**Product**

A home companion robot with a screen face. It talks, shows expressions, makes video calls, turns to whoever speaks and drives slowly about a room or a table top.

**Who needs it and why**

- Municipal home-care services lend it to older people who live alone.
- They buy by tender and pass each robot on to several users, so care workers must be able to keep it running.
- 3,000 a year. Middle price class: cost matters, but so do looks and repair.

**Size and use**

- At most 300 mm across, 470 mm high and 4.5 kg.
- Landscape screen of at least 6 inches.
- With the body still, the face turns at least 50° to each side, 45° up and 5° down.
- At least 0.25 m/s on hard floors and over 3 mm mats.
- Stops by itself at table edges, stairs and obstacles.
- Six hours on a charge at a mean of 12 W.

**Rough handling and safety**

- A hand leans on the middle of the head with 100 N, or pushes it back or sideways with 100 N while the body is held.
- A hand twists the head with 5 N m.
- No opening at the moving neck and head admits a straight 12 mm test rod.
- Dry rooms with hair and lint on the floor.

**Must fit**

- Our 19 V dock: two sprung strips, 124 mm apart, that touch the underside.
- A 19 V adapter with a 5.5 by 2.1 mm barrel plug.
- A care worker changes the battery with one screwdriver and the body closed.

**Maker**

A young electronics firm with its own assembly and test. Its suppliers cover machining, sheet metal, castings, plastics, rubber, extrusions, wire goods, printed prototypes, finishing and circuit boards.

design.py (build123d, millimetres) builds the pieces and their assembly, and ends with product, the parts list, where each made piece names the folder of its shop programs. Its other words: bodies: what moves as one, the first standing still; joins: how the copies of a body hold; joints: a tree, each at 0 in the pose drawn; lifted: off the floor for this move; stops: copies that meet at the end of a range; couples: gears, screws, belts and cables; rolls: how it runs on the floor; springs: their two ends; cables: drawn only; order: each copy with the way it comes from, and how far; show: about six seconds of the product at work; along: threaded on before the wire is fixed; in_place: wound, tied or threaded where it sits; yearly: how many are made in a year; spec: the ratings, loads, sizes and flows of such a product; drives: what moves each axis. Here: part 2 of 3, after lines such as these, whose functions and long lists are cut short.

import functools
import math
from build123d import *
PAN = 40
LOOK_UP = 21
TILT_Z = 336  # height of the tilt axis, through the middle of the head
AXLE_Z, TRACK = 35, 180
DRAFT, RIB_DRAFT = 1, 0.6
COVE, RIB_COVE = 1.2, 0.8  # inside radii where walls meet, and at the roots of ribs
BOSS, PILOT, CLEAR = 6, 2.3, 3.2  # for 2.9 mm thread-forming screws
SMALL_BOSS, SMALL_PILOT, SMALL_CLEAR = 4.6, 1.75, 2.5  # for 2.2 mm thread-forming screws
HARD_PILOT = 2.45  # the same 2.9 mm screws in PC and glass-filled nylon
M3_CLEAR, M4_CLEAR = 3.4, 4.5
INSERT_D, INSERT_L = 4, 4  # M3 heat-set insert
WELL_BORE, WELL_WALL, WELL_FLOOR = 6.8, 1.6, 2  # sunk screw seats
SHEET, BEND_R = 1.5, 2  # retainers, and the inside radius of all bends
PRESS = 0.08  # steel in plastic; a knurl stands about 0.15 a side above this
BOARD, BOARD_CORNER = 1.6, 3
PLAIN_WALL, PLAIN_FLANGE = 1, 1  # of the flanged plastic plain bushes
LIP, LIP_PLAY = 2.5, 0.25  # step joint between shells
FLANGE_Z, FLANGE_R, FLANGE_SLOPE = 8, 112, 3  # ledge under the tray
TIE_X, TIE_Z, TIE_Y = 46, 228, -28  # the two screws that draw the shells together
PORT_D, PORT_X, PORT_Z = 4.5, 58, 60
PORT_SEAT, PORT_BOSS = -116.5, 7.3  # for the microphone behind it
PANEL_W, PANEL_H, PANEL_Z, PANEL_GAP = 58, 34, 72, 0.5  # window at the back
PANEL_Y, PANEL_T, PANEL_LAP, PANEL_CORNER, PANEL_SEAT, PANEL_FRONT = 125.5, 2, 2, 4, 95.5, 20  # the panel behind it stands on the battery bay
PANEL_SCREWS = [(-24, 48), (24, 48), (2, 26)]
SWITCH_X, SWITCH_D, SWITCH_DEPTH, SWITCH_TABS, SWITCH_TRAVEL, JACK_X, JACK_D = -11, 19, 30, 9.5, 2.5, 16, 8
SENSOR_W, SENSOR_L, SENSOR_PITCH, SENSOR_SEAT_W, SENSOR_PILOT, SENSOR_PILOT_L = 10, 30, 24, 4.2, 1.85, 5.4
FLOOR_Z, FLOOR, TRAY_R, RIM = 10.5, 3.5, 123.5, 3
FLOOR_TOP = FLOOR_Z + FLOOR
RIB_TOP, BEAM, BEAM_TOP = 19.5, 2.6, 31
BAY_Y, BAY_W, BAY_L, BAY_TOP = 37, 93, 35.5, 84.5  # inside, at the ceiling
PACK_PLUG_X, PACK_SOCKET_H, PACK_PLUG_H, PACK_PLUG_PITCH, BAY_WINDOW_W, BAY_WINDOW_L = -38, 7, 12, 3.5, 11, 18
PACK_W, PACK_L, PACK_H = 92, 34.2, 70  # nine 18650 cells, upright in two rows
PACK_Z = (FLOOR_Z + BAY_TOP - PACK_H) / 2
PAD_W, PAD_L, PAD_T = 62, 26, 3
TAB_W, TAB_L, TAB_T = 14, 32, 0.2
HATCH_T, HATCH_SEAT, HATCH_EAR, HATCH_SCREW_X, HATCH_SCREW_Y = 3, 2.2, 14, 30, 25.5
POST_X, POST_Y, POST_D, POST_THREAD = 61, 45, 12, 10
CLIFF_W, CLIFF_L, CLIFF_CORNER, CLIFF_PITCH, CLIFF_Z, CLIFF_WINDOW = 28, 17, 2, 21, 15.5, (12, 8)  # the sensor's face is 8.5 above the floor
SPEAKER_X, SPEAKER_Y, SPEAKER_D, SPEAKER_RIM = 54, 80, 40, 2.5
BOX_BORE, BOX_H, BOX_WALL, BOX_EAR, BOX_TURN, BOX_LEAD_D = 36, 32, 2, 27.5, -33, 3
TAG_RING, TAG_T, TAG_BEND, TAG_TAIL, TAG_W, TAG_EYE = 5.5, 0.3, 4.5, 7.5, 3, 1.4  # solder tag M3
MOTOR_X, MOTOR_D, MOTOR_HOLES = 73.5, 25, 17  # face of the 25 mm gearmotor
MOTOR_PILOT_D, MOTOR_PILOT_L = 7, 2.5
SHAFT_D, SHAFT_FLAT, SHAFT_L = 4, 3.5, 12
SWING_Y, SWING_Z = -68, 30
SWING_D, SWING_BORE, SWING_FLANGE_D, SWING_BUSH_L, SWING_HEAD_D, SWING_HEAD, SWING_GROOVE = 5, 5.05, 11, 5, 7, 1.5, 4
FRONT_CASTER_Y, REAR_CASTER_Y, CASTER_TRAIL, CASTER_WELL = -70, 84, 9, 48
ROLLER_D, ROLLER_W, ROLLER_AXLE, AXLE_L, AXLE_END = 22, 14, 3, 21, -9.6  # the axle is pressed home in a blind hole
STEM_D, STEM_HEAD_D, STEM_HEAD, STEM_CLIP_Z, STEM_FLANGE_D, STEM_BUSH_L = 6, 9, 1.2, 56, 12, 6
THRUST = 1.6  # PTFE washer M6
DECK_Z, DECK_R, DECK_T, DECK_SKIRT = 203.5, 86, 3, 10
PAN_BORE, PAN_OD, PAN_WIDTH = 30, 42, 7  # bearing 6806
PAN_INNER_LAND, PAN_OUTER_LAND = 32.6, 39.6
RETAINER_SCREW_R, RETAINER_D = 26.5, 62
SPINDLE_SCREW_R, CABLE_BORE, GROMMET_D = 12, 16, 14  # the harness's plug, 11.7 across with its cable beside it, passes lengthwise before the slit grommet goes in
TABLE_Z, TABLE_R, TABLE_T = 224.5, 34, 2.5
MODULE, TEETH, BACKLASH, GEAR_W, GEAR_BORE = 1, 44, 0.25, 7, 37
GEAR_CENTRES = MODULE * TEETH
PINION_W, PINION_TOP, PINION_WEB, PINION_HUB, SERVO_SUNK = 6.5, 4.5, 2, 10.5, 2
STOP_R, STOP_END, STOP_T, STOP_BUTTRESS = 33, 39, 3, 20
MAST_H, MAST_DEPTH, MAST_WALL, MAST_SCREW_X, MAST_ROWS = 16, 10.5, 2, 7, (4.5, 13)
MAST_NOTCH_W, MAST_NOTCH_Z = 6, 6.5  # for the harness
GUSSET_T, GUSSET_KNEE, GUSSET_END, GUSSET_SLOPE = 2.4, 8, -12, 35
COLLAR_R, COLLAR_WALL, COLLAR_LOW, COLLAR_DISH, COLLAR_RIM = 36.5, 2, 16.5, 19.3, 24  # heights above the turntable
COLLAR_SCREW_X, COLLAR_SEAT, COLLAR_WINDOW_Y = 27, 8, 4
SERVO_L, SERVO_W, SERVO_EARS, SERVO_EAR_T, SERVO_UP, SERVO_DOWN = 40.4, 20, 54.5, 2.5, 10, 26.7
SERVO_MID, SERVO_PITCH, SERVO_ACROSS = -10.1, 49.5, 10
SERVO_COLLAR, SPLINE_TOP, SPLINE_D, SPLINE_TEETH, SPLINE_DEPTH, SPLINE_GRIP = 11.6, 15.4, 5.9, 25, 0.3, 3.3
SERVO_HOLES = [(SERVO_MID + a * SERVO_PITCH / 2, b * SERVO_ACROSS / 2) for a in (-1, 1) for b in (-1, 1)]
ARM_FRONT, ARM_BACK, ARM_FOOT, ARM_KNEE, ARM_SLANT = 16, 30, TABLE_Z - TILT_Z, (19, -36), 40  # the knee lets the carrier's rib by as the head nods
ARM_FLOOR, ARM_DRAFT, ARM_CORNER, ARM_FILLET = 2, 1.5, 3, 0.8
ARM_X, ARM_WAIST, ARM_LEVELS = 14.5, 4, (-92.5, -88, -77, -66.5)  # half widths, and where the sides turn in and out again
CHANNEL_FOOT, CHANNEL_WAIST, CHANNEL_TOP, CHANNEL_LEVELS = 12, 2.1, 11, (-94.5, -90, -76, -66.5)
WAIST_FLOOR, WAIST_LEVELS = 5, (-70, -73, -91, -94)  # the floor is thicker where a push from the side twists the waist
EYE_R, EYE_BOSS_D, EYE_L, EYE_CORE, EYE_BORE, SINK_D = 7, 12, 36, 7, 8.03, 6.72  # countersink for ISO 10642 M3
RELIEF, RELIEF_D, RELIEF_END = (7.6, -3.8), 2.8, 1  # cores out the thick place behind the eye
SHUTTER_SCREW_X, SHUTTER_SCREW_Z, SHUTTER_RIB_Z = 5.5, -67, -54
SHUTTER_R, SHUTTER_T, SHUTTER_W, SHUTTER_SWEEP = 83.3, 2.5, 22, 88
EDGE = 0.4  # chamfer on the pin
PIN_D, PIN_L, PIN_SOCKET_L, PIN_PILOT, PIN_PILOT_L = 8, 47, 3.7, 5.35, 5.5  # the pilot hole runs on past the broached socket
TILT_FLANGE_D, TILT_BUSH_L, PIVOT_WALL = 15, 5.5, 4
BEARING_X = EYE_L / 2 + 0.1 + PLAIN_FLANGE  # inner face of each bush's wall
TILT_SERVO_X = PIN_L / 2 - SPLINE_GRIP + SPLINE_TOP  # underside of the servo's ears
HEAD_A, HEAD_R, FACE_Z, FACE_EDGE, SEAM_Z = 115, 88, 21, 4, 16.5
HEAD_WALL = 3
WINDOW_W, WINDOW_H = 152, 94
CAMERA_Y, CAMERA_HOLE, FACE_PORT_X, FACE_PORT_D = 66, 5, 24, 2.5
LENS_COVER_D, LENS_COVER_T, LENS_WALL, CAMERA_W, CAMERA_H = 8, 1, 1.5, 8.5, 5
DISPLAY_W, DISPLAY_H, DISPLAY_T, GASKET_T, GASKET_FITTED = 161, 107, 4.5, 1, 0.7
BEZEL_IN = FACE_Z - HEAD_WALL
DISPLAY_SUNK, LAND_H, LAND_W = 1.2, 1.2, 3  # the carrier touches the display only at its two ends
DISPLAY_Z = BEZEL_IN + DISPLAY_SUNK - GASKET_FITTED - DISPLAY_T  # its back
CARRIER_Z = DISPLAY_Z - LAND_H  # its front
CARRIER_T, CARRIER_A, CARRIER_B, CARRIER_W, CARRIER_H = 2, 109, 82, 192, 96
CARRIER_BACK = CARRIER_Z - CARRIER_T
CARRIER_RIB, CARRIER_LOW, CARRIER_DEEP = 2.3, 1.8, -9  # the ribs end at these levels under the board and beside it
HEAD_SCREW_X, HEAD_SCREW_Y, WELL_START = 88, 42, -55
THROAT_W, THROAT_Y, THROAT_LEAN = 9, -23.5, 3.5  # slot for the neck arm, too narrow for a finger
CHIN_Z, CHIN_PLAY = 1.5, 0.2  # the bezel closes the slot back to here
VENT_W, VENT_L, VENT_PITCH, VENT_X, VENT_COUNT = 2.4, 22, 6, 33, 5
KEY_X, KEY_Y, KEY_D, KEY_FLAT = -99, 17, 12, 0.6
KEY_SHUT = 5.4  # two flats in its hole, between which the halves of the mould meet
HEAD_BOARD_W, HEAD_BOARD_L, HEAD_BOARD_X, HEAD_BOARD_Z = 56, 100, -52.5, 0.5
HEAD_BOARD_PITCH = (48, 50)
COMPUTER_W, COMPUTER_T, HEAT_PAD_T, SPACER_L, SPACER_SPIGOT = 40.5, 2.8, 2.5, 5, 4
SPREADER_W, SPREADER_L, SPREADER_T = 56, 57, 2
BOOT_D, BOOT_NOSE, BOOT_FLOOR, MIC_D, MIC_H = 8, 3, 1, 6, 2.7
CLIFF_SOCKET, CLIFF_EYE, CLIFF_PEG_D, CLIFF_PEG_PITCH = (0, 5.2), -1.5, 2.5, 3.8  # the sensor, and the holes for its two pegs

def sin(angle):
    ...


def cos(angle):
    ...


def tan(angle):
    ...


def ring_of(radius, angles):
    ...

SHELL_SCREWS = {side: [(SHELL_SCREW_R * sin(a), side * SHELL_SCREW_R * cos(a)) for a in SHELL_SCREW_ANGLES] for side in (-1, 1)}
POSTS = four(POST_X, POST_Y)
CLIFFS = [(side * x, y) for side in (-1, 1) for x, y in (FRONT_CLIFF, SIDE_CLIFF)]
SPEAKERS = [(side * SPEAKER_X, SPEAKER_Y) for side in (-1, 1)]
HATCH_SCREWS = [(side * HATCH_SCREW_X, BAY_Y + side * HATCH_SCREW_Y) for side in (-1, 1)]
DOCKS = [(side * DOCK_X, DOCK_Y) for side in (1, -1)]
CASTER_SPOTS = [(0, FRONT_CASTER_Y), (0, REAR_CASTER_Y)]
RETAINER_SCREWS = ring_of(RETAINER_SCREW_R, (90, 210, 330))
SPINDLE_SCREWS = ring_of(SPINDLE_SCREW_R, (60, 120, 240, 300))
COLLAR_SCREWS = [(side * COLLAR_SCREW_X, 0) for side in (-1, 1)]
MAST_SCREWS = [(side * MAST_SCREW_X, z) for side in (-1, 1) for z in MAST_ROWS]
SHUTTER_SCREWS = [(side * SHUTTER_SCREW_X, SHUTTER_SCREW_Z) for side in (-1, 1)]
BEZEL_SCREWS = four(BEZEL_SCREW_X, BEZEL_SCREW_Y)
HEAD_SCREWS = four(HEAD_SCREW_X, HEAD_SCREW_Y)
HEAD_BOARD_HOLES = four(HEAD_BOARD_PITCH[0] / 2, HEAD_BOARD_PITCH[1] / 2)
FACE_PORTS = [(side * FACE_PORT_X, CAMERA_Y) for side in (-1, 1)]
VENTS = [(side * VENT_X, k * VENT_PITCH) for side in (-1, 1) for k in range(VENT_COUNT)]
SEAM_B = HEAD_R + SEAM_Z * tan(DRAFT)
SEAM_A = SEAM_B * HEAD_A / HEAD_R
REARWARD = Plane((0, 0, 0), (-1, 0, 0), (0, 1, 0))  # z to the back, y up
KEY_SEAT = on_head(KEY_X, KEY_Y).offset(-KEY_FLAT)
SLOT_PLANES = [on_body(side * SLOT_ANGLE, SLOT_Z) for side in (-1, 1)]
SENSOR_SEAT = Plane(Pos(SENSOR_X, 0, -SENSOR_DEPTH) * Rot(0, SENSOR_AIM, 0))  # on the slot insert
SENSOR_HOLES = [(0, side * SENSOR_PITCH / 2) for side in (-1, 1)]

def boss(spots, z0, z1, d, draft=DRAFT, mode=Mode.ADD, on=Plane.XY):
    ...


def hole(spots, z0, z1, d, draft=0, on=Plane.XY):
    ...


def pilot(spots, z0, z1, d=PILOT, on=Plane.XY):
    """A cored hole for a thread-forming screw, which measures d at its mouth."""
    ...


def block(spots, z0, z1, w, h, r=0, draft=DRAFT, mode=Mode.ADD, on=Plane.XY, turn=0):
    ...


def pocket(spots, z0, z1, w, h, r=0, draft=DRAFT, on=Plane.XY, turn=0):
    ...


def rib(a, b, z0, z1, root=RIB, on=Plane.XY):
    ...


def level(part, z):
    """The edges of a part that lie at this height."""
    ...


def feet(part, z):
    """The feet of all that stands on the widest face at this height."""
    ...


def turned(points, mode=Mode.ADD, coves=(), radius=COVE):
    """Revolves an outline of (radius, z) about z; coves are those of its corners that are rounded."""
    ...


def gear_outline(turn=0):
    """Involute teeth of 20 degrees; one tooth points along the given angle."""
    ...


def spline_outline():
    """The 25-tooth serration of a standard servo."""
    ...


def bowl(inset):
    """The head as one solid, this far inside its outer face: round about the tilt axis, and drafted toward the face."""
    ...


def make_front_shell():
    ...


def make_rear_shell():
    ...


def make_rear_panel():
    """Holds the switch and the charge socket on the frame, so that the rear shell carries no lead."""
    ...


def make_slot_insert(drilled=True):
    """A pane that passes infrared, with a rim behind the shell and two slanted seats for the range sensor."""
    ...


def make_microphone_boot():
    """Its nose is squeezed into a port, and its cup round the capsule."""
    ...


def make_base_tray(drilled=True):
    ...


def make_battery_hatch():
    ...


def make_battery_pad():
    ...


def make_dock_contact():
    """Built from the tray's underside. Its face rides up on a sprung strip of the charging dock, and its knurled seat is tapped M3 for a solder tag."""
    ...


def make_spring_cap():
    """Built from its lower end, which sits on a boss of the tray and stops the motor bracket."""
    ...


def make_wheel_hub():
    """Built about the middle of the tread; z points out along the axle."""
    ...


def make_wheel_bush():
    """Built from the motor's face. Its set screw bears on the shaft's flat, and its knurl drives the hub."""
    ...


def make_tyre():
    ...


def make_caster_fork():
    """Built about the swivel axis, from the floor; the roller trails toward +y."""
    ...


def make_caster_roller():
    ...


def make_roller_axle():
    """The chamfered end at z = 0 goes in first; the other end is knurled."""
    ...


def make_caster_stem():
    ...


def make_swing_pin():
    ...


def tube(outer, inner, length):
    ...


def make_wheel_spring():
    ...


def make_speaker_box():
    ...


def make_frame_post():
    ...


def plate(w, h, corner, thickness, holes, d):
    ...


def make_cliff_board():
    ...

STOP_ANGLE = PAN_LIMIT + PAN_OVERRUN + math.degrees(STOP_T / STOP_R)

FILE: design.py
def make_neck_deck():
    """Built from its top face."""
    servo = [(x, y - GEAR_CENTRES) for x, y in SERVO_HOLES]
    with BuildPart() as deck:
        boss([(0, 0)], 0, -DECK_SKIRT, 2 * DECK_R - 0.4)
        hole([(0, 0)], -DECK_SKIRT, -DECK_T, 2 * DECK_R - 5, DRAFT)
        for angle in (0, 90, 180, *(90 + side * math.degrees(math.atan2(POST_X, POST_Y)) for side in (-1, 1)), *(270 + side * 68 for side in (-1, 1))):
            rib(ring_of(PAN_OD / 2 + 1, [angle])[0], ring_of(DECK_R - 1.5, [angle])[0], -DECK_T, -DECK_SKIRT, 2)
        boss([(0, 0)], -DECK_T, -DECK_SKIRT, PAN_OUTER_LAND + 5)
        fillet(level(deck, -DECK_T), COVE)
        boss(POSTS, -DECK_T, -DECK_SKIRT, POST_D + 4)
        hole(POSTS, -DECK_SKIRT, -DECK_T, POST_D + 0.2, 2)
        # bearing housing
        boss([(0, 0)], 0, PAN_WIDTH, PAN_OD + 5)
        boss(RETAINER_SCREWS, 0, PAN_WIDTH, BOSS + 0.6)
        fillet(feet(deck, 0), COVE)
        hole(POSTS, 0, -DECK_T, M4_CLEAR)
        hole([(0, 0)], 0, PAN_WIDTH, PAN_OD - PRESS)
        hole([(0, 0)], PAN_WIDTH, PAN_WIDTH - 0.5, PAN_OD - PRESS, 30)
        hole([(0, 0)], -DECK_SKIRT, 0, PAN_OUTER_LAND, DRAFT)
        pilot(RETAINER_SCREWS, PAN_WIDTH, -2, HARD_PILOT)
        # servo seat
        seat, under = [(SERVO_MID, -GEAR_CENTRES)], -SERVO_SUNK - DECK_T
        block(seat, -DECK_T, under, SERVO_EARS + 2 * DECK_T, SERVO_W + 2 * DECK_T, 4)
        boss(servo, under, -DECK_SKIRT, BOSS)
        pocket(seat, 0, -SERVO_SUNK, SERVO_EARS + 0.8, SERVO_W + 0.8, 1.6)
        pilot(servo, -SERVO_SUNK, -DECK_SKIRT, HARD_PILOT)
        pocket(seat, -SERVO_SUNK, -DECK_SKIRT, SERVO_L + 0.5, SERVO_W + 0.1, 1, 0)  # its close width sets the gears' centres
        pocket(seat, -SERVO_SUNK, -SERVO_SUNK - 0.5, SERVO_L + 0.5, SERVO_W + 0.1, 1, 25)
        pocket([(SERVO_MID + SERVO_L / 2, -GEAR_CENTRES)], -SERVO_SUNK, under, 5, 3, 0, 0)  # lets the lead through
        # stop lugs, each with a buttress behind it
        for side in (-1, 1):
            angle, top = 90 + side * STOP_ANGLE, TABLE_Z - DECK_Z - TABLE_T - 1
            rib(*[ring_of(r, [angle])[0] for r in (STOP_R, STOP_END + 4)], 0, top, STOP_T + 0.3)
            rib(*ring_of(STOP_END - 2, (angle, angle + side * STOP_BUTTRESS)), 0, top, 2.4)
    return deck.part


def make_outer_retainer():
    with BuildPart() as retainer:
        add(tube(RETAINER_D, PAN_OUTER_LAND, SHEET))
        hole(RETAINER_SCREWS, 0, SHEET, CLEAR)
    return retainer.part


def make_inner_retainer():
    with BuildPart() as retainer:
        add(tube(PAN_INNER_LAND, GROMMET_D, SHEET))
        hole(SPINDLE_SCREWS, 0, SHEET, CLEAR)
    return retainer.part


MAST_BACK, MAST_X = ARM_BACK - ARM_FLOOR, CHANNEL_FOOT - 0.25


def make_turntable():
    """Built from its top face: gear and hollow spindle below, and the mast that the neck arm grips above."""
    shoulder, end = DECK_Z + PAN_WIDTH - TABLE_Z, DECK_Z - TABLE_Z
    with BuildPart() as mast:
        flare = MAST_H * tan(RIB_DRAFT)
        block([(0, MAST_BACK)], 0, MAST_H, 2 * (MAST_X - flare), 2 * MAST_DEPTH, draft=RIB_DRAFT)
        split(bisect_by=REARWARD.offset(MAST_BACK), keep=Keep.BOTTOM)
        chamfer(mast.faces().sort_by(Axis.Y)[-1].edges().filter_by(lambda e: abs(e.center().X) > 1), 1.4)
        pocket([(0, MAST_H)], MAST_BACK, MAST_BACK - MAST_DEPTH + MAST_WALL, 2 * (MAST_X - MAST_WALL - 0.4), 2 * (MAST_H - 0.3), on=REARWARD)
        pocket([(0, MAST_BACK - MAST_DEPTH)], MAST_H, MAST_NOTCH_Z, MAST_NOTCH_W, 3 * MAST_WALL)
        boss(MAST_SCREWS, MAST_BACK - MAST_DEPTH + MAST_WALL, MAST_BACK, BOSS - 0.6, on=REARWARD)
        pilot(MAST_SCREWS, MAST_BACK, MAST_BACK - MAST_DEPTH + MAST_WALL, on=REARWARD)
    with BuildPart() as gussets:  # they carry a push on the head from the mast to the spindle
        for side in (-1, 1):
            x = side * (MAST_X - GUSSET_T / 2 - 0.2)
            rib((x, GUSSET_END), (x, MAST_BACK - MAST_DEPTH + 1), 0, MAST_H, GUSSET_T)
        split(bisect_by=Plane((0, GUSSET_KNEE, MAST_H), z_dir=(0, -sin(GUSSET_SLOPE), cos(GUSSET_SLOPE))), keep=Keep.BOTTOM)
    with BuildPart() as table:
        with BuildSketch():
            Circle(TABLE_R)
            Rectangle(STOP_T, STOP_END, align=(Align.CENTER, Align.MIN))
        extrude(amount=-TABLE_T)
        rib((0, TABLE_R - 5), (0, STOP_END - 0.2), -TABLE_T, -TABLE_T - 5, STOP_T)  # meets the deck's stop lugs
        extrude(Pos(0, 0, -TABLE_T) * gear_outline(), amount=-GEAR_W, dir=(0, 0, 1))
        hole([(0, 0)], -TABLE_T - GEAR_W, -TABLE_T, GEAR_BORE, DRAFT)
        boss([(0, 0)], -TABLE_T, shoulder, PAN_BORE + PRESS)
        for a, b in zip(ring_of(PAN_BORE / 2 - 1, range(0, 360, 30)), ring_of(PAN_INNER_LAND / 2, range(0, 360, 30))):
            rib(a, b, -TABLE_T, shoulder, 2)  # shoulders for the inner ring
        boss([(0, 0)], shoulder, end + 0.5, PAN_BORE + PRESS, 0)
        boss([(0, 0)], end + 0.5, end, PAN_BORE + PRESS - tan(30), 30)
        hole([(0, 0)], end, -TABLE_T, PAN_BORE - 2 * TABLE_T, RIB_DRAFT)
        boss(SPINDLE_SCREWS, -TABLE_T, end, BOSS - 0.4, RIB_DRAFT)
        pilot(SPINDLE_SCREWS, end, end + 9)
        hole(SPINDLE_SCREWS, 0, end + 11, CLEAR, RIB_DRAFT)
        hole([(0, 0)], 0, -TABLE_T, CABLE_BORE)
        boss(COLLAR_SCREWS, 0, COLLAR_SEAT, BOSS)
        pilot(COLLAR_SCREWS, COLLAR_SEAT, -0.5)
        add(mast.part)
        add(gussets.part)
    return table.part


PINION_TURN = -PAN + 180 / TEETH  # a gap faces the turntable's tooth


def make_pinion():
    """Built from the end of the servo's 25-tooth spline, on which the floor of the screw's well lies."""
    under = PINION_TOP - PINION_WEB
    with BuildPart() as pinion:
        extrude(Pos(0, 0, PINION_TOP) * gear_outline(), amount=-PINION_W, dir=(0, 0, 1))
        hole([(0, 0)], PINION_TOP - PINION_W, under, GEAR_BORE, DRAFT)
        boss([(0, 0)], under, -SPLINE_GRIP, PINION_HUB)
        for a, b in zip(ring_of(PINION_HUB / 2 - 1, range(0, 360, 60)), ring_of(GEAR_BORE / 2 + 0.5, range(0, 360, 60))):
            rib(a, b, under, under - 2.8, 1.3)
        hole([(0, 0)], PINION_TOP, WELL_FLOOR, WELL_BORE, DRAFT)
        extrude(spline_outline(), amount=-SPLINE_GRIP, dir=(0, 0, 1), mode=Mode.SUBTRACT)
        hole([(0, 0)], -SPLINE_GRIP, 0.6 - SPLINE_GRIP, SPLINE_D - 0.8, 45)
        hole([(0, 0)], 0, WELL_FLOOR, CLEAR)
    return pinion.part


def dished_cup(inset, low, rim=0):
    """The collar's outer shape, this far in: a drafted drum whose top is hollowed for the head."""
    depth = COLLAR_RIM - COLLAR_DISH
    dish = (COLLAR_R**2 + depth**2) / (2 * depth)
    with BuildPart() as cup:
        boss([(0, 0)], low, COLLAR_RIM, 2 * (COLLAR_R - inset) - 0.3)
        with Locations(Pos(0, 0, COLLAR_DISH + dish) * Rot(90, 0, 90)):
            Sphere(dish + inset, mode=Mode.SUBTRACT)
        if rim:
            fillet(cup.edges().filter_by_position(Axis.Z, COLLAR_DISH, COLLAR_RIM).filter_by(lambda edge: edge.length > 2 * COLLAR_R), rim)
    return cup.part


def make_collar():
    """Built from the turntable's top face; it fills the neck opening and turns with the head."""
    with BuildPart() as wells:
        boss(COLLAR_SCREWS, COLLAR_RIM, COLLAR_SEAT, WELL_BORE + 2 * WELL_WALL)
        add(dished_cup(COLLAR_WALL / 2, 0), mode=Mode.INTERSECT)
    with BuildPart() as collar:
        add(dished_cup(0, COLLAR_LOW))
        add(dished_cup(COLLAR_WALL, 0, COVE), mode=Mode.SUBTRACT)
        add(wells.part)
        hole(COLLAR_SCREWS, COLLAR_RIM, COLLAR_SEAT + WELL_FLOOR, WELL_BORE, DRAFT)
        hole(COLLAR_SCREWS, COLLAR_SEAT, COLLAR_SEAT + WELL_FLOOR, CLEAR)
        pocket([(0, (COLLAR_WINDOW_Y + ARM_BACK + 0.4) / 2)], COLLAR_RIM, COLLAR_LOW, 2 * ARM_X + 0.8, ARM_BACK + 0.4 - COLLAR_WINDOW_Y, 1, 0)
    return collar.part


EYE_BACK = ring_of(EYE_R, [ARM_SLANT])[0]
ARM_HEEL = (ARM_BACK, (EYE_R - ARM_BACK * cos(ARM_SLANT)) / sin(ARM_SLANT))
EYE = Plane.YZ.location * Rot(0, 0, ARM_SLANT)  # z along the tilt axis, x out of the arm's slanted back
EYE_ROOT = ARM_X - 1.5
WAIST_Y = ARM_BACK - WAIST_FLOOR


def hourglass(depth, draft, levels, foot, waist, top, flare=0):
    """The neck arm or its channel, from its half widths at these levels. It stands on its outline, grown by flare, and tapers."""
    side = list(zip((foot, foot, waist, waist, top, top), levels))
    with BuildPart() as body:
        with BuildSketch() as outline:
            Polygon(*side, *[(-x, y) for x, y in side[::-1]], align=None)
            fillet(outline.vertices().filter_by_position(Axis.Y, levels[0] + 1, levels[-1] - 1), ARM_CORNER)
            if flare:
                offset(amount=flare, kind=Kind.INTERSECTION)
        extrude(amount=depth, taper=draft)
    return body.part


def make_neck_arm(drilled=True):
    """Built from the tilt axis: a die-cast channel whose foot grips the mast. Its waist passes the head's throat, with the harness in it, and two cheeks run on to the eye."""
    toe = ring_of(EYE_R, [math.degrees(math.atan2(ARM_KNEE[1], ARM_KNEE[0]) - math.acos(EYE_R / math.hypot(*ARM_KNEE)))])[0]
    depth = ARM_BACK + EYE_R + 1
    with BuildPart() as channel:
        add(REARWARD.offset(MAST_BACK - depth) * hourglass(depth, ARM_DRAFT, (ARM_FOOT - 2, *CHANNEL_LEVELS, -EYE_R - 0.5), CHANNEL_FOOT, CHANNEL_WAIST, CHANNEL_TOP, depth * tan(ARM_DRAFT)))
        with BuildSketch(Plane.YZ) as floor:
            Polygon((ARM_BACK, 0), (MAST_BACK, 0), *zip((MAST_BACK, WAIST_Y, WAIST_Y, MAST_BACK), WAIST_LEVELS), (MAST_BACK, ARM_FOOT), (ARM_BACK, ARM_FOOT), align=None)
            fillet(floor.vertices().filter_by_position(Axis.Y, ARM_FOOT + 1, -1), ARM_FLOOR)
        extrude(amount=ARM_X, both=True, mode=Mode.SUBTRACT)
        fillet(channel.edges().group_by(Axis.Y)[-1], ARM_FILLET)
    with BuildPart() as arm:
        add(Plane.XZ.offset(-ARM_BACK) * hourglass(depth, DRAFT, (ARM_FOOT, *ARM_LEVELS, EYE_R + 2), ARM_X, ARM_WAIST, ARM_X))
        with BuildSketch(Plane.YZ):
            with BuildLine():
                Polyline(toe, ARM_KNEE, (ARM_FRONT, ARM_LEVELS[-1]), (ARM_FRONT, ARM_FOOT), (ARM_BACK, ARM_FOOT), ARM_HEEL, EYE_BACK)
                ThreePointArc(EYE_BACK, (0, EYE_R), toe)
            make_face()
        extrude(amount=ARM_X + 1, both=True, mode=Mode.INTERSECT)
        add(channel.part, mode=Mode.SUBTRACT)
        hole([(x, ARM_FOOT + z) for x, z in MAST_SCREWS], MAST_BACK, ARM_BACK, CLEAR, on=REARWARD)
        hole(SHUTTER_SCREWS, MAST_BACK, ARM_BACK, SMALL_CLEAR, on=REARWARD)
        for side in (-1, 1):
            boss([(0, 0)], side * EYE_ROOT, side * EYE_L / 2, EYE_BOSS_D, on=Plane.YZ)
            hole([(0, 0)], side * EYE_L / 2, 0, EYE_CORE, DRAFT, Plane.YZ)
        cheeks = arm.faces().sort_by(SortBy.AREA).filter_by(lambda face: abs(face.center().X) > EYE_ROOT)[-2:]
        fillet([edge for cheek in cheeks for edge in cheek.inner_wires()[0].edges()], 0.5)
        for side in (-1, 1):
            hole([RELIEF], side * ARM_X, side * RELIEF_END, RELIEF_D, ARM_DRAFT, Plane.YZ)
        if drilled:
            hole([(0, 0)], -EYE_L / 2, EYE_L / 2, EYE_BORE, on=Plane.YZ)
            back = Plane(EYE * Plane.YZ.location)
            hole([(0, 0)], EYE_R, 0, M3_CLEAR, on=back)
            hole([(0, 0)], EYE_R, EYE_R - (SINK_D - M3_CLEAR) / 2, M3_CLEAR, 45, back)
    return arm.part


def make_shutter():
    """Built from the tilt axis: a curved strip that closes the head's throat behind the neck arm, on two bosses and two ribs that stand on the arm's back."""
    low, high = -SHUTTER_R, -SHUTTER_R * cos(SHUTTER_SWEEP)
    with BuildPart() as strip:
        block([(0, (low + high) / 2)], SHUTTER_R, ARM_BACK + 0.5, SHUTTER_W - 1.6, high - low, on=REARWARD)
        boss([(0, 0)], -SHUTTER_W, SHUTTER_W, 2 * SHUTTER_R, 0, Mode.INTERSECT, Plane.YZ)
        hole([(0, 0)], -SHUTTER_W, SHUTTER_W, 2 * (SHUTTER_R - SHUTTER_T), on=Plane.YZ)
    with BuildPart() as shutter:
        root = math.sqrt(SHUTTER_R**2 - SHUTTER_RIB_Z**2)
        boss(SHUTTER_SCREWS, root, ARM_BACK, SMALL_BOSS, RIB_DRAFT, on=REARWARD)
        for x, z in SHUTTER_SCREWS:
            rib((x, z), (x, SHUTTER_RIB_Z), root, ARM_BACK, 1.7, REARWARD)
        boss([(0, 0)], -SHUTTER_W, SHUTTER_W, 2 * SHUTTER_R - SHUTTER_T, 0, Mode.INTERSECT, Plane.YZ)
        add(strip.part)
        pilot(SHUTTER_SCREWS, ARM_BACK, ARM_BACK + 11, SMALL_PILOT, REARWARD)
    return shutter.part


def make_tilt_pin():
    """Built from its middle. It carries the head in two bushes; its socket takes the servo's 25-tooth spline, and with it only torque."""
    end, pilot_r = PIN_L / 2, PIN_PILOT / 2
    with BuildPart() as pin:
        Cylinder(PIN_D / 2, PIN_L)
        chamfer(pin.edges().filter_by(GeomType.CIRCLE), EDGE)
        turned([(0, end), (pilot_r + 0.5, end), (pilot_r, end - 0.5), (pilot_r, end - PIN_PILOT_L), (0, end - PIN_PILOT_L - pilot_r / tan(59))], Mode.SUBTRACT)
        extrude(Pos(0, 0, end) * spline_outline(), amount=-PIN_SOCKET_L, dir=(0, 0, 1), mode=Mode.SUBTRACT)
        hole([(0, 0)], -PIN_D, PIN_D, 3, on=Plane.YZ)  # M3
    return pin.part


# ---- Head
def throat():
    """The slot that the neck arm sweeps. It is open at the rim, so that the shell goes on over the arm; its end and the bezel's tab are the tilt stops."""
    with BuildPart() as opening:
        block([(0, THROAT_Y - HEAD_R / 2)], -HEAD_R - 5, SEAM_Z, THROAT_W, HEAD_R, 3, RIB_DRAFT)
    return opening.part


def head_room():
    """The inside of the head shell, with a flat for the key's nut and a leaning land along the front of the throat."""
    with BuildPart() as room:
        add(bowl(HEAD_WALL))
        split(bisect_by=KEY_SEAT.offset(-HEAD_WALL), keep=Keep.BOTTOM)
        split(bisect_by=Plane((0, HEAD_WALL - HEAD_R, SEAM_Z - LIP), z_dir=(0, cos(THROAT_LEAN), sin(THROAT_LEAN))))
    return room.part


def head_wells(top, d):
    """Four tapered plugs that run from behind the head up to this level, where they measure d."""
    with BuildPart() as plugs:
        for spot in HEAD_SCREWS:
            for z in (WELL_START, WELL_START / 2, top):
                with BuildSketch(Plane.XY.offset(z)), Locations(spot):
                    Circle(d / 2 + (top - z) * tan(RIB_DRAFT))
            loft()
    return plugs.part


def make_head_shell():
    with BuildPart() as wells:
        add(head_wells(0, WELL_BORE + 2 * WELL_WALL))
        for x, y in HEAD_SCREWS:
            rib((x, y), (1.16 * x, 1.2 * y), -HEAD_R / 2, 0, 2)
        add(bowl(HEAD_WALL / 2), mode=Mode.INTERSECT)
    with BuildPart() as shell:
        add(bowl(0))
        split(bisect_by=Plane.XY.offset(SEAM_Z), keep=Keep.BOTTOM)
        split(bisect_by=KEY_SEAT, keep=Keep.BOTTOM)
        add(head_room(), mode=Mode.SUBTRACT)
        with BuildSketch(Plane.XY.offset(SEAM_Z)):
            Ellipse(SEAM_A - HEAD_WALL / 2 + LIP_PLAY / 2, SEAM_B - HEAD_WALL / 2 + LIP_PLAY / 2)
        extrude(amount=-LIP - LIP_PLAY, mode=Mode.SUBTRACT)
        add(wells.part)
        add(head_wells(-WELL_FLOOR, WELL_BORE), mode=Mode.SUBTRACT)
        hole(HEAD_SCREWS, -WELL_FLOOR, 0, CLEAR)
        add(throat(), mode=Mode.SUBTRACT)
        pocket(VENTS, -HEAD_R, -HEAD_R + 16, VENT_L, VENT_W - 0.4, 0.9)
        hole([(0, 0)], 1, -HEAD_WALL - 1, KEY_D + 0.2, on=KEY_SEAT)
        pocket([(0, 0)], 1, -HEAD_WALL - 1, KEY_D + 0.3, KEY_SHUT, draft=0, on=KEY_SEAT)
    return shell.part


def make_face_bezel():
    camera = [(0, CAMERA_Y)]
    with BuildPart() as bezel:
        with BuildSketch(Plane.XY.offset(SEAM_Z)):
            Ellipse(SEAM_A, SEAM_B)
        extrude(amount=FACE_Z - SEAM_Z)
        fillet(bezel.edges().group_by(Axis.Z)[-1], FACE_EDGE)
        with BuildSketch(Plane.XY.offset(SEAM_Z)):
            Ellipse(SEAM_A - HEAD_WALL / 2 - LIP_PLAY / 2, SEAM_B - HEAD_WALL / 2 - LIP_PLAY / 2)
        extrude(amount=-LIP)
        with BuildSketch(Plane.XY.offset(BEZEL_IN)):
            Ellipse(SEAM_A - HEAD_WALL - 0.2, SEAM_B - HEAD_WALL - 0.2)
        with BuildSketch(Plane.XY.offset(SEAM_Z - LIP)):
            Ellipse(SEAM_A - HEAD_WALL - 0.1, SEAM_B - HEAD_WALL - 0.1)
        loft(mode=Mode.SUBTRACT)
        flare = 2 * (SEAM_Z - CHIN_Z) * tan(DRAFT)
        block([(0, HEAD_WALL / 2 + 0.15 - SEAM_B)], SEAM_Z, CHIN_Z, THROAT_W - 2 * CHIN_PLAY - flare, HEAD_WALL - flare, 0.3)  # tab in the head's throat
        pocket([(0, 0)], FACE_Z, BEZEL_IN, WINDOW_W, WINDOW_H, 1, 10)
        hole(camera, FACE_Z, BEZEL_IN, CAMERA_HOLE)
        hole(FACE_PORTS, FACE_Z, BEZEL_IN, FACE_PORT_D)
        # fences for the display, bosses for the carrier, and seats for camera and microphones
        for side in (-1, 1):
            x, y = side * (DISPLAY_W / 2 + 1), side * (DISPLAY_H / 2 + 1)
            rib((x, -DISPLAY_H / 3), (x, DISPLAY_H / 3), BEZEL_IN, CARRIER_Z + 0.5, 1.4)
            rib((-DISPLAY_W / 3, y), (DISPLAY_W / 3, y), BEZEL_IN, CARRIER_Z + 0.5, 1.4)
        pocket([(0, 0)], CARRIER_Z, BEZEL_IN + DISPLAY_SUNK, DISPLAY_W + 0.6, DISPLAY_H + 0.6, 1)
        boss(BEZEL_SCREWS, BEZEL_IN, CARRIER_Z, SMALL_BOSS)
        pilot(BEZEL_SCREWS, CARRIER_Z, BEZEL_IN + 0.5, SMALL_PILOT)
        block(camera, BEZEL_IN, BEZEL_IN - 3, CAMERA_W + 3, CAMERA_W + 3, 1.5)
        pocket(camera, BEZEL_IN - 3, FACE_Z - LENS_WALL, CAMERA_W + 0.25, CAMERA_W + 0.25)
        boss(FACE_PORTS, BEZEL_IN, BEZEL_IN - BOOT_NOSE, PORT_D + 2.8)
        hole(FACE_PORTS, BEZEL_IN - BOOT_NOSE, BEZEL_IN, PORT_D)
    return bezel.part


def make_display_gasket():
    with BuildPart() as gasket:
        with BuildSketch():
            RectangleRounded(DISPLAY_W, DISPLAY_H, 1)
            RectangleRounded(WINDOW_W + 1, WINDOW_H + 1, 1, mode=Mode.SUBTRACT)
        extrude(amount=GASKET_T)
    return gasket.part


def make_camera_window():
    with BuildPart() as window:
        Cylinder(LENS_COVER_D / 2, LENS_COVER_T, align=(Align.CENTER, Align.CENTER, Align.MIN))
    return window.part


SERVO_SEAT_X, TILT_SEAT_D = TILT_SERVO_X - SERVO_EAR_T, PIN_D + 2 * PLAIN_WALL - PRESS


def make_head_carrier():
    """Holds the display against the bezel, and carries the tilt servo, the tilt bushes and the head board. Its ribs lead a push on the head from the shell's screws to the bushes."""
    wall_top, cross = -SERVO_W / 2 - 3, BEARING_X + PIVOT_WALL / 2
    board_screws = [(HEAD_BOARD_X + x, y) for x, y in HEAD_BOARD_HOLES]
    inner_y, end_x = HEAD_BOARD_PITCH[1] / 2, HEAD_BOARD_X - HEAD_BOARD_W / 2 - 1
    with BuildPart() as ribbed:
        for side in (-1, 1):
            rib((-HEAD_SCREW_X, side * HEAD_SCREW_Y), (HEAD_SCREW_X, side * HEAD_SCREW_Y), CARRIER_BACK, CARRIER_DEEP, CARRIER_RIB)
            rib((end_x, side * inner_y), (cross, side * inner_y), CARRIER_BACK, CARRIER_LOW, CARRIER_RIB)
            rib((side * cross, -HEAD_SCREW_Y), (side * cross, HEAD_SCREW_Y), CARRIER_BACK, CARRIER_DEEP, CARRIER_RIB)
        rib((end_x, -HEAD_SCREW_Y), (end_x, HEAD_SCREW_Y), CARRIER_BACK, CARRIER_LOW, CARRIER_RIB)
        with BuildSketch(Plane.XZ):  # low under the board, and sloping down to the screws on the other side
            step = -cross - PIVOT_WALL / 2
            Polygon((-CARRIER_A, CARRIER_LOW), (step - 1, CARRIER_LOW), (step, CARRIER_DEEP - 1), (2 * cross, CARRIER_DEEP - 1), (HEAD_SCREW_X, 1), (CARRIER_A, 1),
                    (CARRIER_A, -HEAD_R), (-CARRIER_A, -HEAD_R), align=None)
        extrude(amount=CARRIER_B, both=True, mode=Mode.SUBTRACT)
        for side in (-1, 1):  # the bushes' walls
            rib((side * cross, -TILT_FLANGE_D / 2 - 3), (side * cross, TILT_FLANGE_D / 2 + 3), CARRIER_BACK, CARRIER_DEEP - 0.5, PIVOT_WALL)
        with BuildSketch(Plane.XY.offset(CARRIER_Z)):
            Ellipse(CARRIER_A, CARRIER_B)
            RectangleRounded(CARRIER_W, CARRIER_H, 4, mode=Mode.INTERSECT)
        extrude(amount=-CARRIER_T)
        fillet(level(ribbed, CARRIER_BACK).filter_by(lambda edge: abs(edge.center().X) < HEAD_SCREW_X + 1 and abs(edge.center().Y) < HEAD_SCREW_Y + CARRIER_RIB), RIB_COVE)
    with BuildPart() as carrier:
        # the servo's wall, whose flat outer face a side core forms
        flare = (CARRIER_BACK - wall_top) * tan(RIB_DRAFT)
        block([(SERVO_SEAT_X, SERVO_MID)], CARRIER_BACK, wall_top, 2 * (PIVOT_WALL - flare / 2), SERVO_EARS + 4, draft=RIB_DRAFT)
        pocket([(SERVO_SEAT_X + 3, SERVO_MID)], CARRIER_BACK, wall_top, 6, SERVO_EARS + 6, draft=0)
        rib((SERVO_SEAT_X - PIVOT_WALL / 2, -HEAD_SCREW_Y), (SERVO_SEAT_X - PIVOT_WALL / 2, SERVO_MID - SERVO_EARS / 2), CARRIER_BACK, CARRIER_DEEP + 1, PIVOT_WALL - 0.3)
        pocket([(SERVO_MID, 0)], SERVO_SEAT_X, SERVO_SEAT_X - PIVOT_WALL - 1, SERVO_L + 0.4, SERVO_W + 0.4, 1, on=Plane.YZ)
        hole(SERVO_HOLES, SERVO_SEAT_X, SERVO_SEAT_X - PIVOT_WALL - 1, INSERT_D, on=Plane.YZ)
        add(ribbed.part)
        block([(side * (DISPLAY_W / 2 - LAND_W / 2 - 0.5), 0) for side in (-1, 1)], CARRIER_Z, DISPLAY_Z, LAND_W, CARRIER_H - 4, 1)
        boss(HEAD_SCREWS, CARRIER_BACK, 0, BOSS)
        pilot(HEAD_SCREWS, 0, CARRIER_BACK + 0.5)
        hole(BEZEL_SCREWS, CARRIER_Z, CARRIER_BACK, SMALL_CLEAR)
        boss(board_screws, CARRIER_BACK, HEAD_BOARD_Z, SMALL_BOSS)
        pilot(board_screws, HEAD_BOARD_Z, CARRIER_BACK - 2, SMALL_PILOT)
        # the same side core forms the bores of both bushes
        hole([(0, 0)], -BEARING_X - PIVOT_WALL, BEARING_X + PIVOT_WALL, TILT_SEAT_D, on=Plane.YZ)
    return carrier.part


def make_head_board():
    return plate(HEAD_BOARD_W, HEAD_BOARD_L, BOARD_CORNER, BOARD, HEAD_BOARD_HOLES, SMALL_CLEAR)


def make_heat_spreader():
    return plate(SPREADER_W, SPREADER_L, 3, SPREADER_T, HEAD_BOARD_HOLES, SPACER_SPIGOT - PRESS)


def make_heat_pad():
    with BuildPart() as pad:
        with BuildSketch():
            RectangleRounded(COMPUTER_W - 6, COMPUTER_W - 6, 2)
        extrude(amount=HEAT_PAD_T)
    return pad.part


# ---- Bought parts
def pan_screw(d, length, head_d, head_h, point):
    with BuildPart() as screw:
        tip = 0.1 * d if point > 1 else d / 2 - point
        turned([(0, -length), (tip, -length), (d / 2, point - length), (d / 2, 0), (head_d / 2, 0), (head_d / 2, 0.5 * head_h), (0.31 * head_d, head_h), (0, head_h)])
        for turn in (0, 90):
            pocket([(0, 0)], head_h, 0.4 * head_h, 0.5 * head_d, 0.12 * head_d, draft=0, turn=turn)
    return screw.part


def keyed_screw(profile, top, across):
    with BuildPart() as screw:
        turned(profile)
        with BuildSketch(Plane.XY.offset(top)):
            RegularPolygon(across / 2, 6, major_radius=False)
        extrude(amount=-1.5, mode=Mode.SUBTRACT)
    return screw.part


def make_tray_screw():
    return pan_screw(2.9, 9.5, 5.5, 2.4, 2.3)


def make_small_screw():
    return pan_screw(2.2, 6.5, 4.2, 1.8, 1.8)


def make_spreader_screw():
    return pan_screw(2.2, 13, 4.2, 1.8, 1.8)


def make_m3_screw():
    return pan_screw(3, 6, 5.6, 2.4, 0.35)


def make_post_screw():
    return pan_screw(4, 10, 8, 3.1, 0.45)

def make_pin_screw():
    return keyed_screw([(0, -10), (1.2, -10), (1.5, -9.7), (1.5, 1.5 - SINK_D / 2), (SINK_D / 2, 0), (0, 0)], 0, 2)


def make_set_screw():
    return keyed_screw([(0, -4), (1.15, -4), (1.5, -3.65), (1.5, 0), (0, 0)], 0, 1.5)


def make_threaded_insert():
    with BuildPart() as insert:
        turned([(1.5, 0), (INSERT_D / 2, 0), (INSERT_D / 2, -INSERT_L), (1.5, -INSERT_L)])
    return insert.part


def e_clip(groove, outside):
    with BuildPart() as clip:
        add(tube(outside, groove, 0.7))
        with BuildSketch():
            Polygon((0, -0.42 * groove), (0.3 * groove, -0.42 * groove), (outside / 2, -0.5 * groove), (outside / 2, 0.5 * groove), (0.3 * groove, 0.42 * groove), (0, 0.42 * groove), align=None)
        extrude(amount=0.7, mode=Mode.SUBTRACT)
    return clip.part


def nut(thread, across, height):
    with BuildPart() as body:
        with BuildSketch():
            RegularPolygon(across / 2, 6, major_radius=False)
            Circle(thread / 2, mode=Mode.SUBTRACT)
        extrude(amount=height)
    return body.part


def plain_bush(shaft, flange_d, length):
    """Its flange seats on z = 0, and its bore is as it comes after pressing in."""
    bore, outer, end = shaft / 2 + 0.02, shaft / 2 + PLAIN_WALL, PLAIN_FLANGE - length
    with BuildPart() as bush:
        turned([(bore, end), (outer - 0.3, end), (outer, end + 0.5), (outer, 0), (flange_d / 2, 0), (flange_d / 2, PLAIN_FLANGE), (bore + 0.3, PLAIN_FLANGE), (bore, PLAIN_FLANGE - 0.3)])
    return bush.part


def make_spacer():
    with BuildPart() as spacer:
        turned([(1.25, 0), (2.5, 0), (2.5, SPACER_L), (SPACER_SPIGOT / 2, SPACER_L), (SPACER_SPIGOT / 2, SPACER_L + SPREADER_T), (1.25, SPACER_L + SPREADER_T)])
    return spacer.part


def make_gearmotor():
    """25 mm spur gearbox, motor can and Hall encoder, behind its face at z = 0."""
    with BuildPart() as motor:
        turned([(0, -63), (7, -63), (7, -59), (2, -59), (2, -55), (12, -55), (12, -52.5), (12.2, -52.5), (12.2, -21), (MOTOR_D / 2, -21), (MOTOR_D / 2, 0),
                (MOTOR_PILOT_D / 2, 0), (MOTOR_PILOT_D / 2, MOTOR_PILOT_L), (SHAFT_D / 2 + 0.03, MOTOR_PILOT_L), (SHAFT_D / 2 + 0.03, -4), (0, -4)])
        block([(0, 10.5)], -55, -59.5, 14, 6, draft=0)  # 6-way socket
        hole([(side * MOTOR_HOLES / 2, 0) for side in (-1, 1)], 0, -5.5, 3)
    return motor.part


def make_gearmotor_shaft():
    with BuildPart() as shaft:
        boss([(0, 0)], -4, SHAFT_L, SHAFT_D, 0)
        pocket([(0, SHAFT_FLAT)], MOTOR_PILOT_L + 0.3, SHAFT_L, SHAFT_D, SHAFT_D, draft=0)
    return shaft.part


def make_servo_case():
    """Its ears lie on z = 0, and its output turns about z."""
    middle = [(SERVO_MID, 0)]
    with BuildPart() as case:
        block(middle, -SERVO_DOWN, SERVO_UP, SERVO_L, SERVO_W, 1, 0)
        block(middle, 0, SERVO_EAR_T, SERVO_EARS, SERVO_W, 1.6, 0)
        hole(SERVO_HOLES, 0, SERVO_EAR_T, M3_CLEAR)  # brass eyelets
        boss([(0, 0)], SERVO_UP, SERVO_COLLAR, 13, 0)
        boss([(-8, 0)], SERVO_UP, SERVO_COLLAR, 10, 0)
        hole([(0, 0)], SERVO_COLLAR, SERVO_COLLAR - 4, SPLINE_D + 0.06)
    return case.part


def make_servo_output():
    with BuildPart() as output:
        boss([(0, 0)], SERVO_COLLAR - 4, SERVO_COLLAR + 0.3, SPLINE_D, 0)
        extrude(Pos(0, 0, SERVO_COLLAR + 0.3) * spline_outline(), amount=SPLINE_TOP - SERVO_COLLAR - 0.3)
        hole([(0, 0)], SPLINE_TOP, SPLINE_TOP - 5.5, 3)
    return output.part


def outer_ring(inner, land, outer, width):
    """The outer ring with its balls and shields."""
    with BuildPart() as ring:
        turned([(land / 2, 0), (land / 2, 0.3), (inner / 2 + 0.03, 0.3), (inner / 2 + 0.03, width - 0.3), (land / 2, width - 0.3), (land / 2, width), (outer / 2, width), (outer / 2, 0)])
    return ring.part


def make_battery():
    with BuildPart() as pack:
        block([(0, 0)], 0, PACK_H, PACK_W, PACK_L, 9, 0)
        fillet(pack.edges().filter_by(Plane.XY), 1.5)
        block([(PACK_PLUG_X, 0)], PACK_H, PACK_H + PACK_SOCKET_H, 6.5, 13, 1.5, 0)  # MR30 socket
        pocket([(PACK_PLUG_X, 0)], PACK_H + PACK_SOCKET_H, PACK_H + 1.5, 4.5, 11, 1, 0)
    return pack.part


def make_pull_tab():
    """It sticks to the pack's end, and its free half lies folded under the pack."""
    with BuildPart() as tab:
        for grow, mode in ((TAB_T, Mode.ADD), (0, Mode.SUBTRACT)):
            with BuildSketch(Plane.XZ.offset(-TAB_W / 2)):
                with Locations((0, PACK_H / 2)):
                    RectangleRounded(PACK_W + 2 * grow, PACK_H + 2 * grow, 1.5 + grow)
            extrude(amount=TAB_W, mode=mode)
        block([(PACK_W / 2, 0)], -1, TAB_L, 2 * TAB_L, 2 * TAB_W, draft=0, mode=Mode.INTERSECT)
    return tab.part


def make_battery_plug():
    """MR30; its nose lies below z = 0."""
    with BuildPart() as plug:
        block([(0, 0)], 0, PACK_PLUG_H, 6.5, 13, 1.5, 0)
        block([(0, 0)], 0, -5, 4.54, 11.04, 1, 0)
        hole([(0, k * PACK_PLUG_PITCH) for k in (-1, 0, 1)], -5, PACK_PLUG_H, 2.3)
    return plug.part


def make_solder_tag():
    """Its ring lies on z = 0, and its tail stands up at +x."""
    with BuildPart() as tag:
        with BuildSketch():
            Circle(TAG_RING / 2)
            Rectangle(TAG_BEND + TAG_T / 2, TAG_W, align=(Align.MIN, Align.CENTER))
            Circle(CLEAR / 2, mode=Mode.SUBTRACT)
        extrude(amount=TAG_T)
        with BuildSketch(Plane.YZ.offset(TAG_BEND - TAG_T / 2)):
            Rectangle(TAG_W, TAG_TAIL - TAG_W / 2, align=(Align.CENTER, Align.MIN))
            with Locations((0, TAG_TAIL - TAG_W / 2)):
                Circle(TAG_W / 2)
                Circle(TAG_EYE / 2, mode=Mode.SUBTRACT)
        extrude(amount=TAG_T)
    return tag.part


def make_speaker():
    """The cone faces -z."""
    with BuildPart() as speaker:
        turned([(0, 4), (6, 6), (17, 0), (SPEAKER_D / 2, 0), (SPEAKER_D / 2, SPEAKER_RIM), (17.5, SPEAKER_RIM), (12, 10), (15, 10), (15, 18), (11, 18), (11, 20), (0, 20)])
    return speaker.part


def make_range_sensor():
    """Its board lies below z = 0, and its chip looks along z."""
    with BuildPart() as sensor:
        block([(0, 0)], 0, -BOARD, SENSOR_W, SENSOR_L, 1, 0)
        hole(SENSOR_HOLES, 0, -BOARD, SMALL_CLEAR)
        block([(0, 0)], 0, 1.6, 3, 6.4, draft=0)
        block([(0, 0)], -BOARD, -BOARD - 4.2, 4.2, 9.5, draft=0)  # 5-way socket
    return sensor.part


def make_display():
    with BuildPart() as display:
        block([(0, 0)], 0, DISPLAY_T, DISPLAY_W, DISPLAY_H, 1, 0)
    return display.part


def make_camera():
    with BuildPart() as camera:
        block([(0, 0)], 0, -CAMERA_H, CAMERA_W, CAMERA_W, draft=0)
        hole([(0, 0)], 0, -0.6, 2, 45)
    return camera.part


def make_microphone():
    with BuildPart() as capsule:
        boss([(0, 0)], 0, MIC_H, MIC_D, 0)
    return capsule.part


def switch_body(barrel, head_d, head_h, button_d, travel, thread, depth, tabs, tab_l):
    """A panel push button, whose head seats on z = 0."""
    floor = head_h - 2.6 - travel
    with BuildPart() as body:
        turned([(0, -depth), (barrel / 2 - 1, -depth), (barrel / 2 - 1, -thread), (barrel / 2, -thread), (barrel / 2, 0), (head_d / 2, 0), (head_d / 2, head_h - 0.8), (head_d / 2 - 0.8, head_h),
                (button_d / 2 + 0.1, head_h), (button_d / 2 + 0.1, floor), (0, floor)])
        block([(x, 0) for x in tabs], -depth, -depth - tab_l, 0.5, 2.2 if barrel < 14 else 2.8, draft=0)
        hole([(0, 2 - depth - tab_l)], -barrel, barrel, 1.2, on=Plane.YZ)
    return body.part


def switch_button(head_h, button_d, raised):
    with BuildPart() as button:
        boss([(0, 0)], head_h - 2.5, head_h + raised, button_d, 0)
        fillet(button.edges().sort_by(Axis.Z)[-1], 0.25)
    return button.part


def switch_nut(barrel, across):
    """It lies as on a 2 mm panel."""
    with BuildPart() as ring:
        with BuildSketch(Plane.XY.offset(-2)):
            RegularPolygon(across / 2, 6, major_radius=False)
            Circle(barrel / 2 + 0.04, mode=Mode.SUBTRACT)
        extrude(amount=-3)
    return ring.part


def make_charge_socket():
    with BuildPart() as socket:
        turned([(0, -13), (3.25, -13), (3.25, -8), (JACK_D / 2, -8), (JACK_D / 2, 0), (5, 0), (5, 2), (2.85, 2), (2.85, -7), (1, -7), (1, 1), (0, 1)])
    return socket.part


def make_computer():
    with BuildPart() as module:
        block([(0, 0)], 0, 1, COMPUTER_W, COMPUTER_W, draft=0)
        block([(0, 0)], 1, COMPUTER_T, COMPUTER_W - 2, COMPUTER_W - 2, 1, 0)  # shield can
    return module.part


def make_antenna():
    with BuildPart() as foil:
        block([(0, 0)], 0, 0.3, 40, 12, 1, 0)
    return foil.part


def make_touch_foil():
    """As it lies under the crown."""
    with BuildPart() as foil:
        block([(0, -18)], HEAD_R / 2, HEAD_R, 50, 30, 3, 0, on=REARWARD)
        add(bowl(HEAD_WALL), mode=Mode.INTERSECT)
        add(bowl(HEAD_WALL + 0.4), mode=Mode.SUBTRACT)
    return foil.part


HARNESS_D = 4
HARNESS_AT = (POST_D + HARNESS_D) / 2 + 0.1  # from the middle of its post
TIE_HEIGHTS = (125, 144)
CLIP_H, CLIP_Z = 4, 288
CLIP_Y = MAST_BACK - CLIP_H
GROOVE_Y = WAIST_Y - HARNESS_D / 2 - 0.3  # the harness in the arm's waist


def make_grommet():
    """Its panel lies above z = 0."""
    with BuildPart() as grommet:
        boss([(0, 0)], -2, SHEET + 2, GROMMET_D + 4, 0)
        hole([(0, 0)], -2, SHEET + 2, GROMMET_D - 4)
        fillet(grommet.edges().filter_by(GeomType.CIRCLE), 0.6)
        add(tube(GROMMET_D + 4, GROMMET_D, SHEET), mode=Mode.SUBTRACT)
        pocket([(GROMMET_D / 2, 0)], -2, SHEET + 2, GROMMET_D / 2, 0.3, draft=0)  # slit
    return grommet.part


def make_cable_clip():
    """Its pad sticks to z = 0, and the cable runs along y."""
    with BuildPart() as clip:
        block([(0, 0)], 0, 1.2, 12, 10, 1, 0)
        boss([(0, CLIP_H)], -2.5, 2.5, HARNESS_D + 2.4, 0, on=REARWARD)
        hole([(0, CLIP_H)], -2.5, 2.5, HARNESS_D, on=REARWARD)
        pocket([(0, 0)], CLIP_H, 2 * CLIP_H, HARNESS_D - 1.5, 10, draft=0)
    return clip.part


def make_cable_tie():
    with BuildPart() as tie:
        for grow, mode in ((1, Mode.ADD), (0, Mode.SUBTRACT)):
            lean = math.degrees(math.acos((POST_D - HARNESS_D - 0.2) / 2 / HARNESS_AT))
            big, small = POST_D / 2 + grow, HARNESS_D / 2 + 0.1 + grow
            with BuildSketch():
                Circle(big)
                with Locations((HARNESS_AT, 0)):
                    Circle(small)
                Polygon(*ring_of(big, (lean, -lean)), *[(HARNESS_AT + x, y) for x, y in ring_of(small, (-lean, lean))], align=None)
            extrude(amount=2.5, mode=mode)
        block([(-POST_D / 2 - 2.5, 0)], -1, 3.5, 4, 4.5, draft=0)
    return tie.part


# ---- Where things stand
FLIP = Rot(180, 0, 0)
NECK = Rot(0, 0, PAN)
TABLE = Pos(0, 0, TABLE_Z) * NECK
ARM = Pos(0, 0, TILT_Z) * NECK
HEAD = ARM * Rot(90 - LOOK_UP, 0, 0)
SIDES = [Rot(0, 0, 0), Rot(0, 0, 180)]  # the robot's left, its right
MOTORS = [side * Pos(0, 0, AXLE_Z) * Plane.YZ.offset(MOTOR_X).location for side in SIDES]
WHEELS = [motor * Pos(0, 0, TRACK / 2 - MOTOR_X) for motor in MOTORS]
SWINGS = [side * Plane((0, y, SWING_Z), (0, 0, 1), (-1, 0, 0)).location for side, y in zip(SIDES, (SWING_Y, -SWING_Y))]  # z points inward
CASTERS = [Pos(*spot) for spot in CASTER_SPOTS]
ROLLERS = [caster * Pos(0, CASTER_TRAIL, ROLLER_D / 2) * Plane.YZ.location for caster in CASTERS]
BOXES = [Pos(x, y, RIB_TOP) * Rot(0, 0, math.copysign(1, x) * BOX_TURN) for x, y in SPEAKERS]
CLIFF_PLACES = [Pos(x, y + CLIFF_EYE, CLIFF_Z) * Rot(0, 0, 180) for x, y in CLIFFS]
PACK_PLUG = Pos(PACK_PLUG_X, BAY_Y, PACK_Z + PACK_H + PACK_SOCKET_H)
PAN_SERVO = Pos(0, -GEAR_CENTRES, DECK_Z - SERVO_SUNK)
TILT_SERVO = HEAD * Plane((TILT_SERVO_X, 0, 0), (0, 1, 0), (-1, 0, 0)).location
PINION = PAN_SERVO * Pos(0, 0, SPLINE_TOP) * Rot(0, 0, PINION_TURN)
PIVOT = ARM * EYE
HEAD_BOARD = HEAD * Pos(HEAD_BOARD_X, 0, HEAD_BOARD_Z) * Rot(0, 180, 0)
INSERTS = [plane.location * Rot(0, 0, turn) for plane, turn in zip(SLOT_PLANES, (0, 180))]
SENSORS = [place * SENSOR_SEAT.location for place in INSERTS]
TAGS = [Pos(x, y, FLOOR_TOP) * Rot(0, 0, 90) for x, y in DOCKS]
BOOTS = [Pos(PORT_X, PORT_SEAT, PORT_Z) * Rot(90, 0, 0)] + [HEAD * Pos(x, y, BEZEL_IN - BOOT_NOSE) for x, y in FACE_PORTS]
SWITCH, JACK = (REARWARD.location * Pos(-x, PANEL_Z, PANEL_Y) for x in (SWITCH_X, JACK_X))
KEY = HEAD * KEY_SEAT.location


def spread(spots, z, frame=Pos(), flip=False):
    return [frame * Pos(x, y, z) * (FLIP if flip else Pos()) for x, y in spots]


if __name__ == "__main__":
    tray_screw, small_screw, m3_screw, post_screw = make_tray_screw(), make_small_screw(), make_m3_screw(), make_post_screw()
    slot_insert, boot, microphone, range_sensor, battery_pad = make_slot_insert(), make_microphone_boot(), make_microphone(), make_range_sensor(), make_battery_pad()
    gearmotor, shaft, bush, hub, tyre, set_screw = make_gearmotor(), make_gearmotor_shaft(), make_wheel_bush(), make_wheel_hub(), make_tyre(), make_set_screw()
    fork, roller, axle, stem, thrust_washer, stem_clip = make_caster_fork(), make_caster_roller(), make_roller_axle(), make_caster_stem(), tube(12, 6.4, THRUST), e_clip(5, 11)
    speaker, speaker_box, frame_post, cliff_board, cable_tie = make_speaker(), make_speaker_box(), make_frame_post(), make_cliff_board(), make_cable_tie()
    servo_case, servo_output, insert, spacer, spreader_screw = make_servo_case(), make_servo_output(), make_threaded_insert(), make_spacer(), make_spreader_screw()
    swing_pin, pin_clip, wheel_spring, spring_cap = make_swing_pin(), e_clip(SWING_GROOVE, 9), make_wheel_spring(), make_spring_cap()
    dock_contact, solder_tag = make_dock_contact(), make_solder_tag()
    swing_bush, stem_bush, tilt_bush = plain_bush(SWING_D, SWING_FLANGE_D, SWING_BUSH_L), plain_bush(STEM_D, STEM_FLANGE_D, STEM_BUSH_L), plain_bush(PIN_D, TILT_FLANGE_D, TILT_BUSH_L)
    assembly = Compound(children=[
        Pos() * make_front_shell(),  # Front shell-1
        Pos() * make_rear_shell(),  # Rear shell-1
        *[place * tray_screw for place in spread(SHELL_SCREWS[-1] + SHELL_SCREWS[1], FLANGE_Z, flip=True)],  # Skirt screw
        *[place * tray_screw for place in spread([(-TIE_X, TIE_Z), (TIE_X, TIE_Z)], TIE_Y + WELL_FLOOR, REARWARD.location)],  # Shoulder screw
        *[place * slot_insert for place in INSERTS],  # Slot insert
        *[place * range_sensor for place in SENSORS],  # Range sensor
        *[place * small_screw for sensor in SENSORS for place in spread(SENSOR_HOLES, -BOARD, sensor, True)],  # Sensor screw
        *[place * boot for place in BOOTS],  # Microphone boot
        *[place * Pos(0, 0, -BOOT_FLOOR - MIC_H) * microphone for place in BOOTS],  # Microphone
        Pos() * make_rear_panel(),  # Rear panel-1
        *[place * tray_screw for place in spread(PANEL_SCREWS, PANEL_SEAT + PANEL_T)],  # Panel screw
        SWITCH * switch_body(SWITCH_D, 22, 2, 14.5, SWITCH_TRAVEL, 16, SWITCH_DEPTH, (-SWITCH_TABS / 2, 0, SWITCH_TABS / 2), 7),  # Power switch-1
        SWITCH * switch_button(2, 14.5, 0.3),  # Power button-1
        SWITCH * Pos(0, 0, 2 - PANEL_T) * switch_nut(SWITCH_D, 22),  # Switch nut-1
        JACK * make_charge_socket(),  # Charge socket-1
        JACK * Pos(0, 0, -PANEL_T - 4) * nut(JACK_D, 13, 4),  # Socket nut-1
        Pos() * make_base_tray(),  # Base tray-1
        Pos(0, BAY_Y, FLOOR_Z) * make_battery_hatch(),  # Battery hatch-1
        Pos(0, BAY_Y, PACK_Z) * make_battery(),  # Battery-1
        Pos(0, BAY_Y, PACK_Z) * make_pull_tab(),  # Pull tab-1
        PACK_PLUG * make_battery_plug(),  # Battery plug-1
        *[Pos(0, BAY_Y, z) * battery_pad for z in (FLOOR_Z, BAY_TOP - PAD_T)],  # Battery pad
        *[place * insert for place in spread(HATCH_SCREWS, FLOOR_Z, flip=True)],  # Hatch insert
        *[place * m3_screw for place in spread(HATCH_SCREWS, FLOOR_Z - HATCH_SEAT, flip=True)],  # Hatch screw
        *[place * dock_contact for place in spread(DOCKS, FLOOR_Z)],  # Dock contact
        *[place * solder_tag for place in TAGS],  # Solder tag
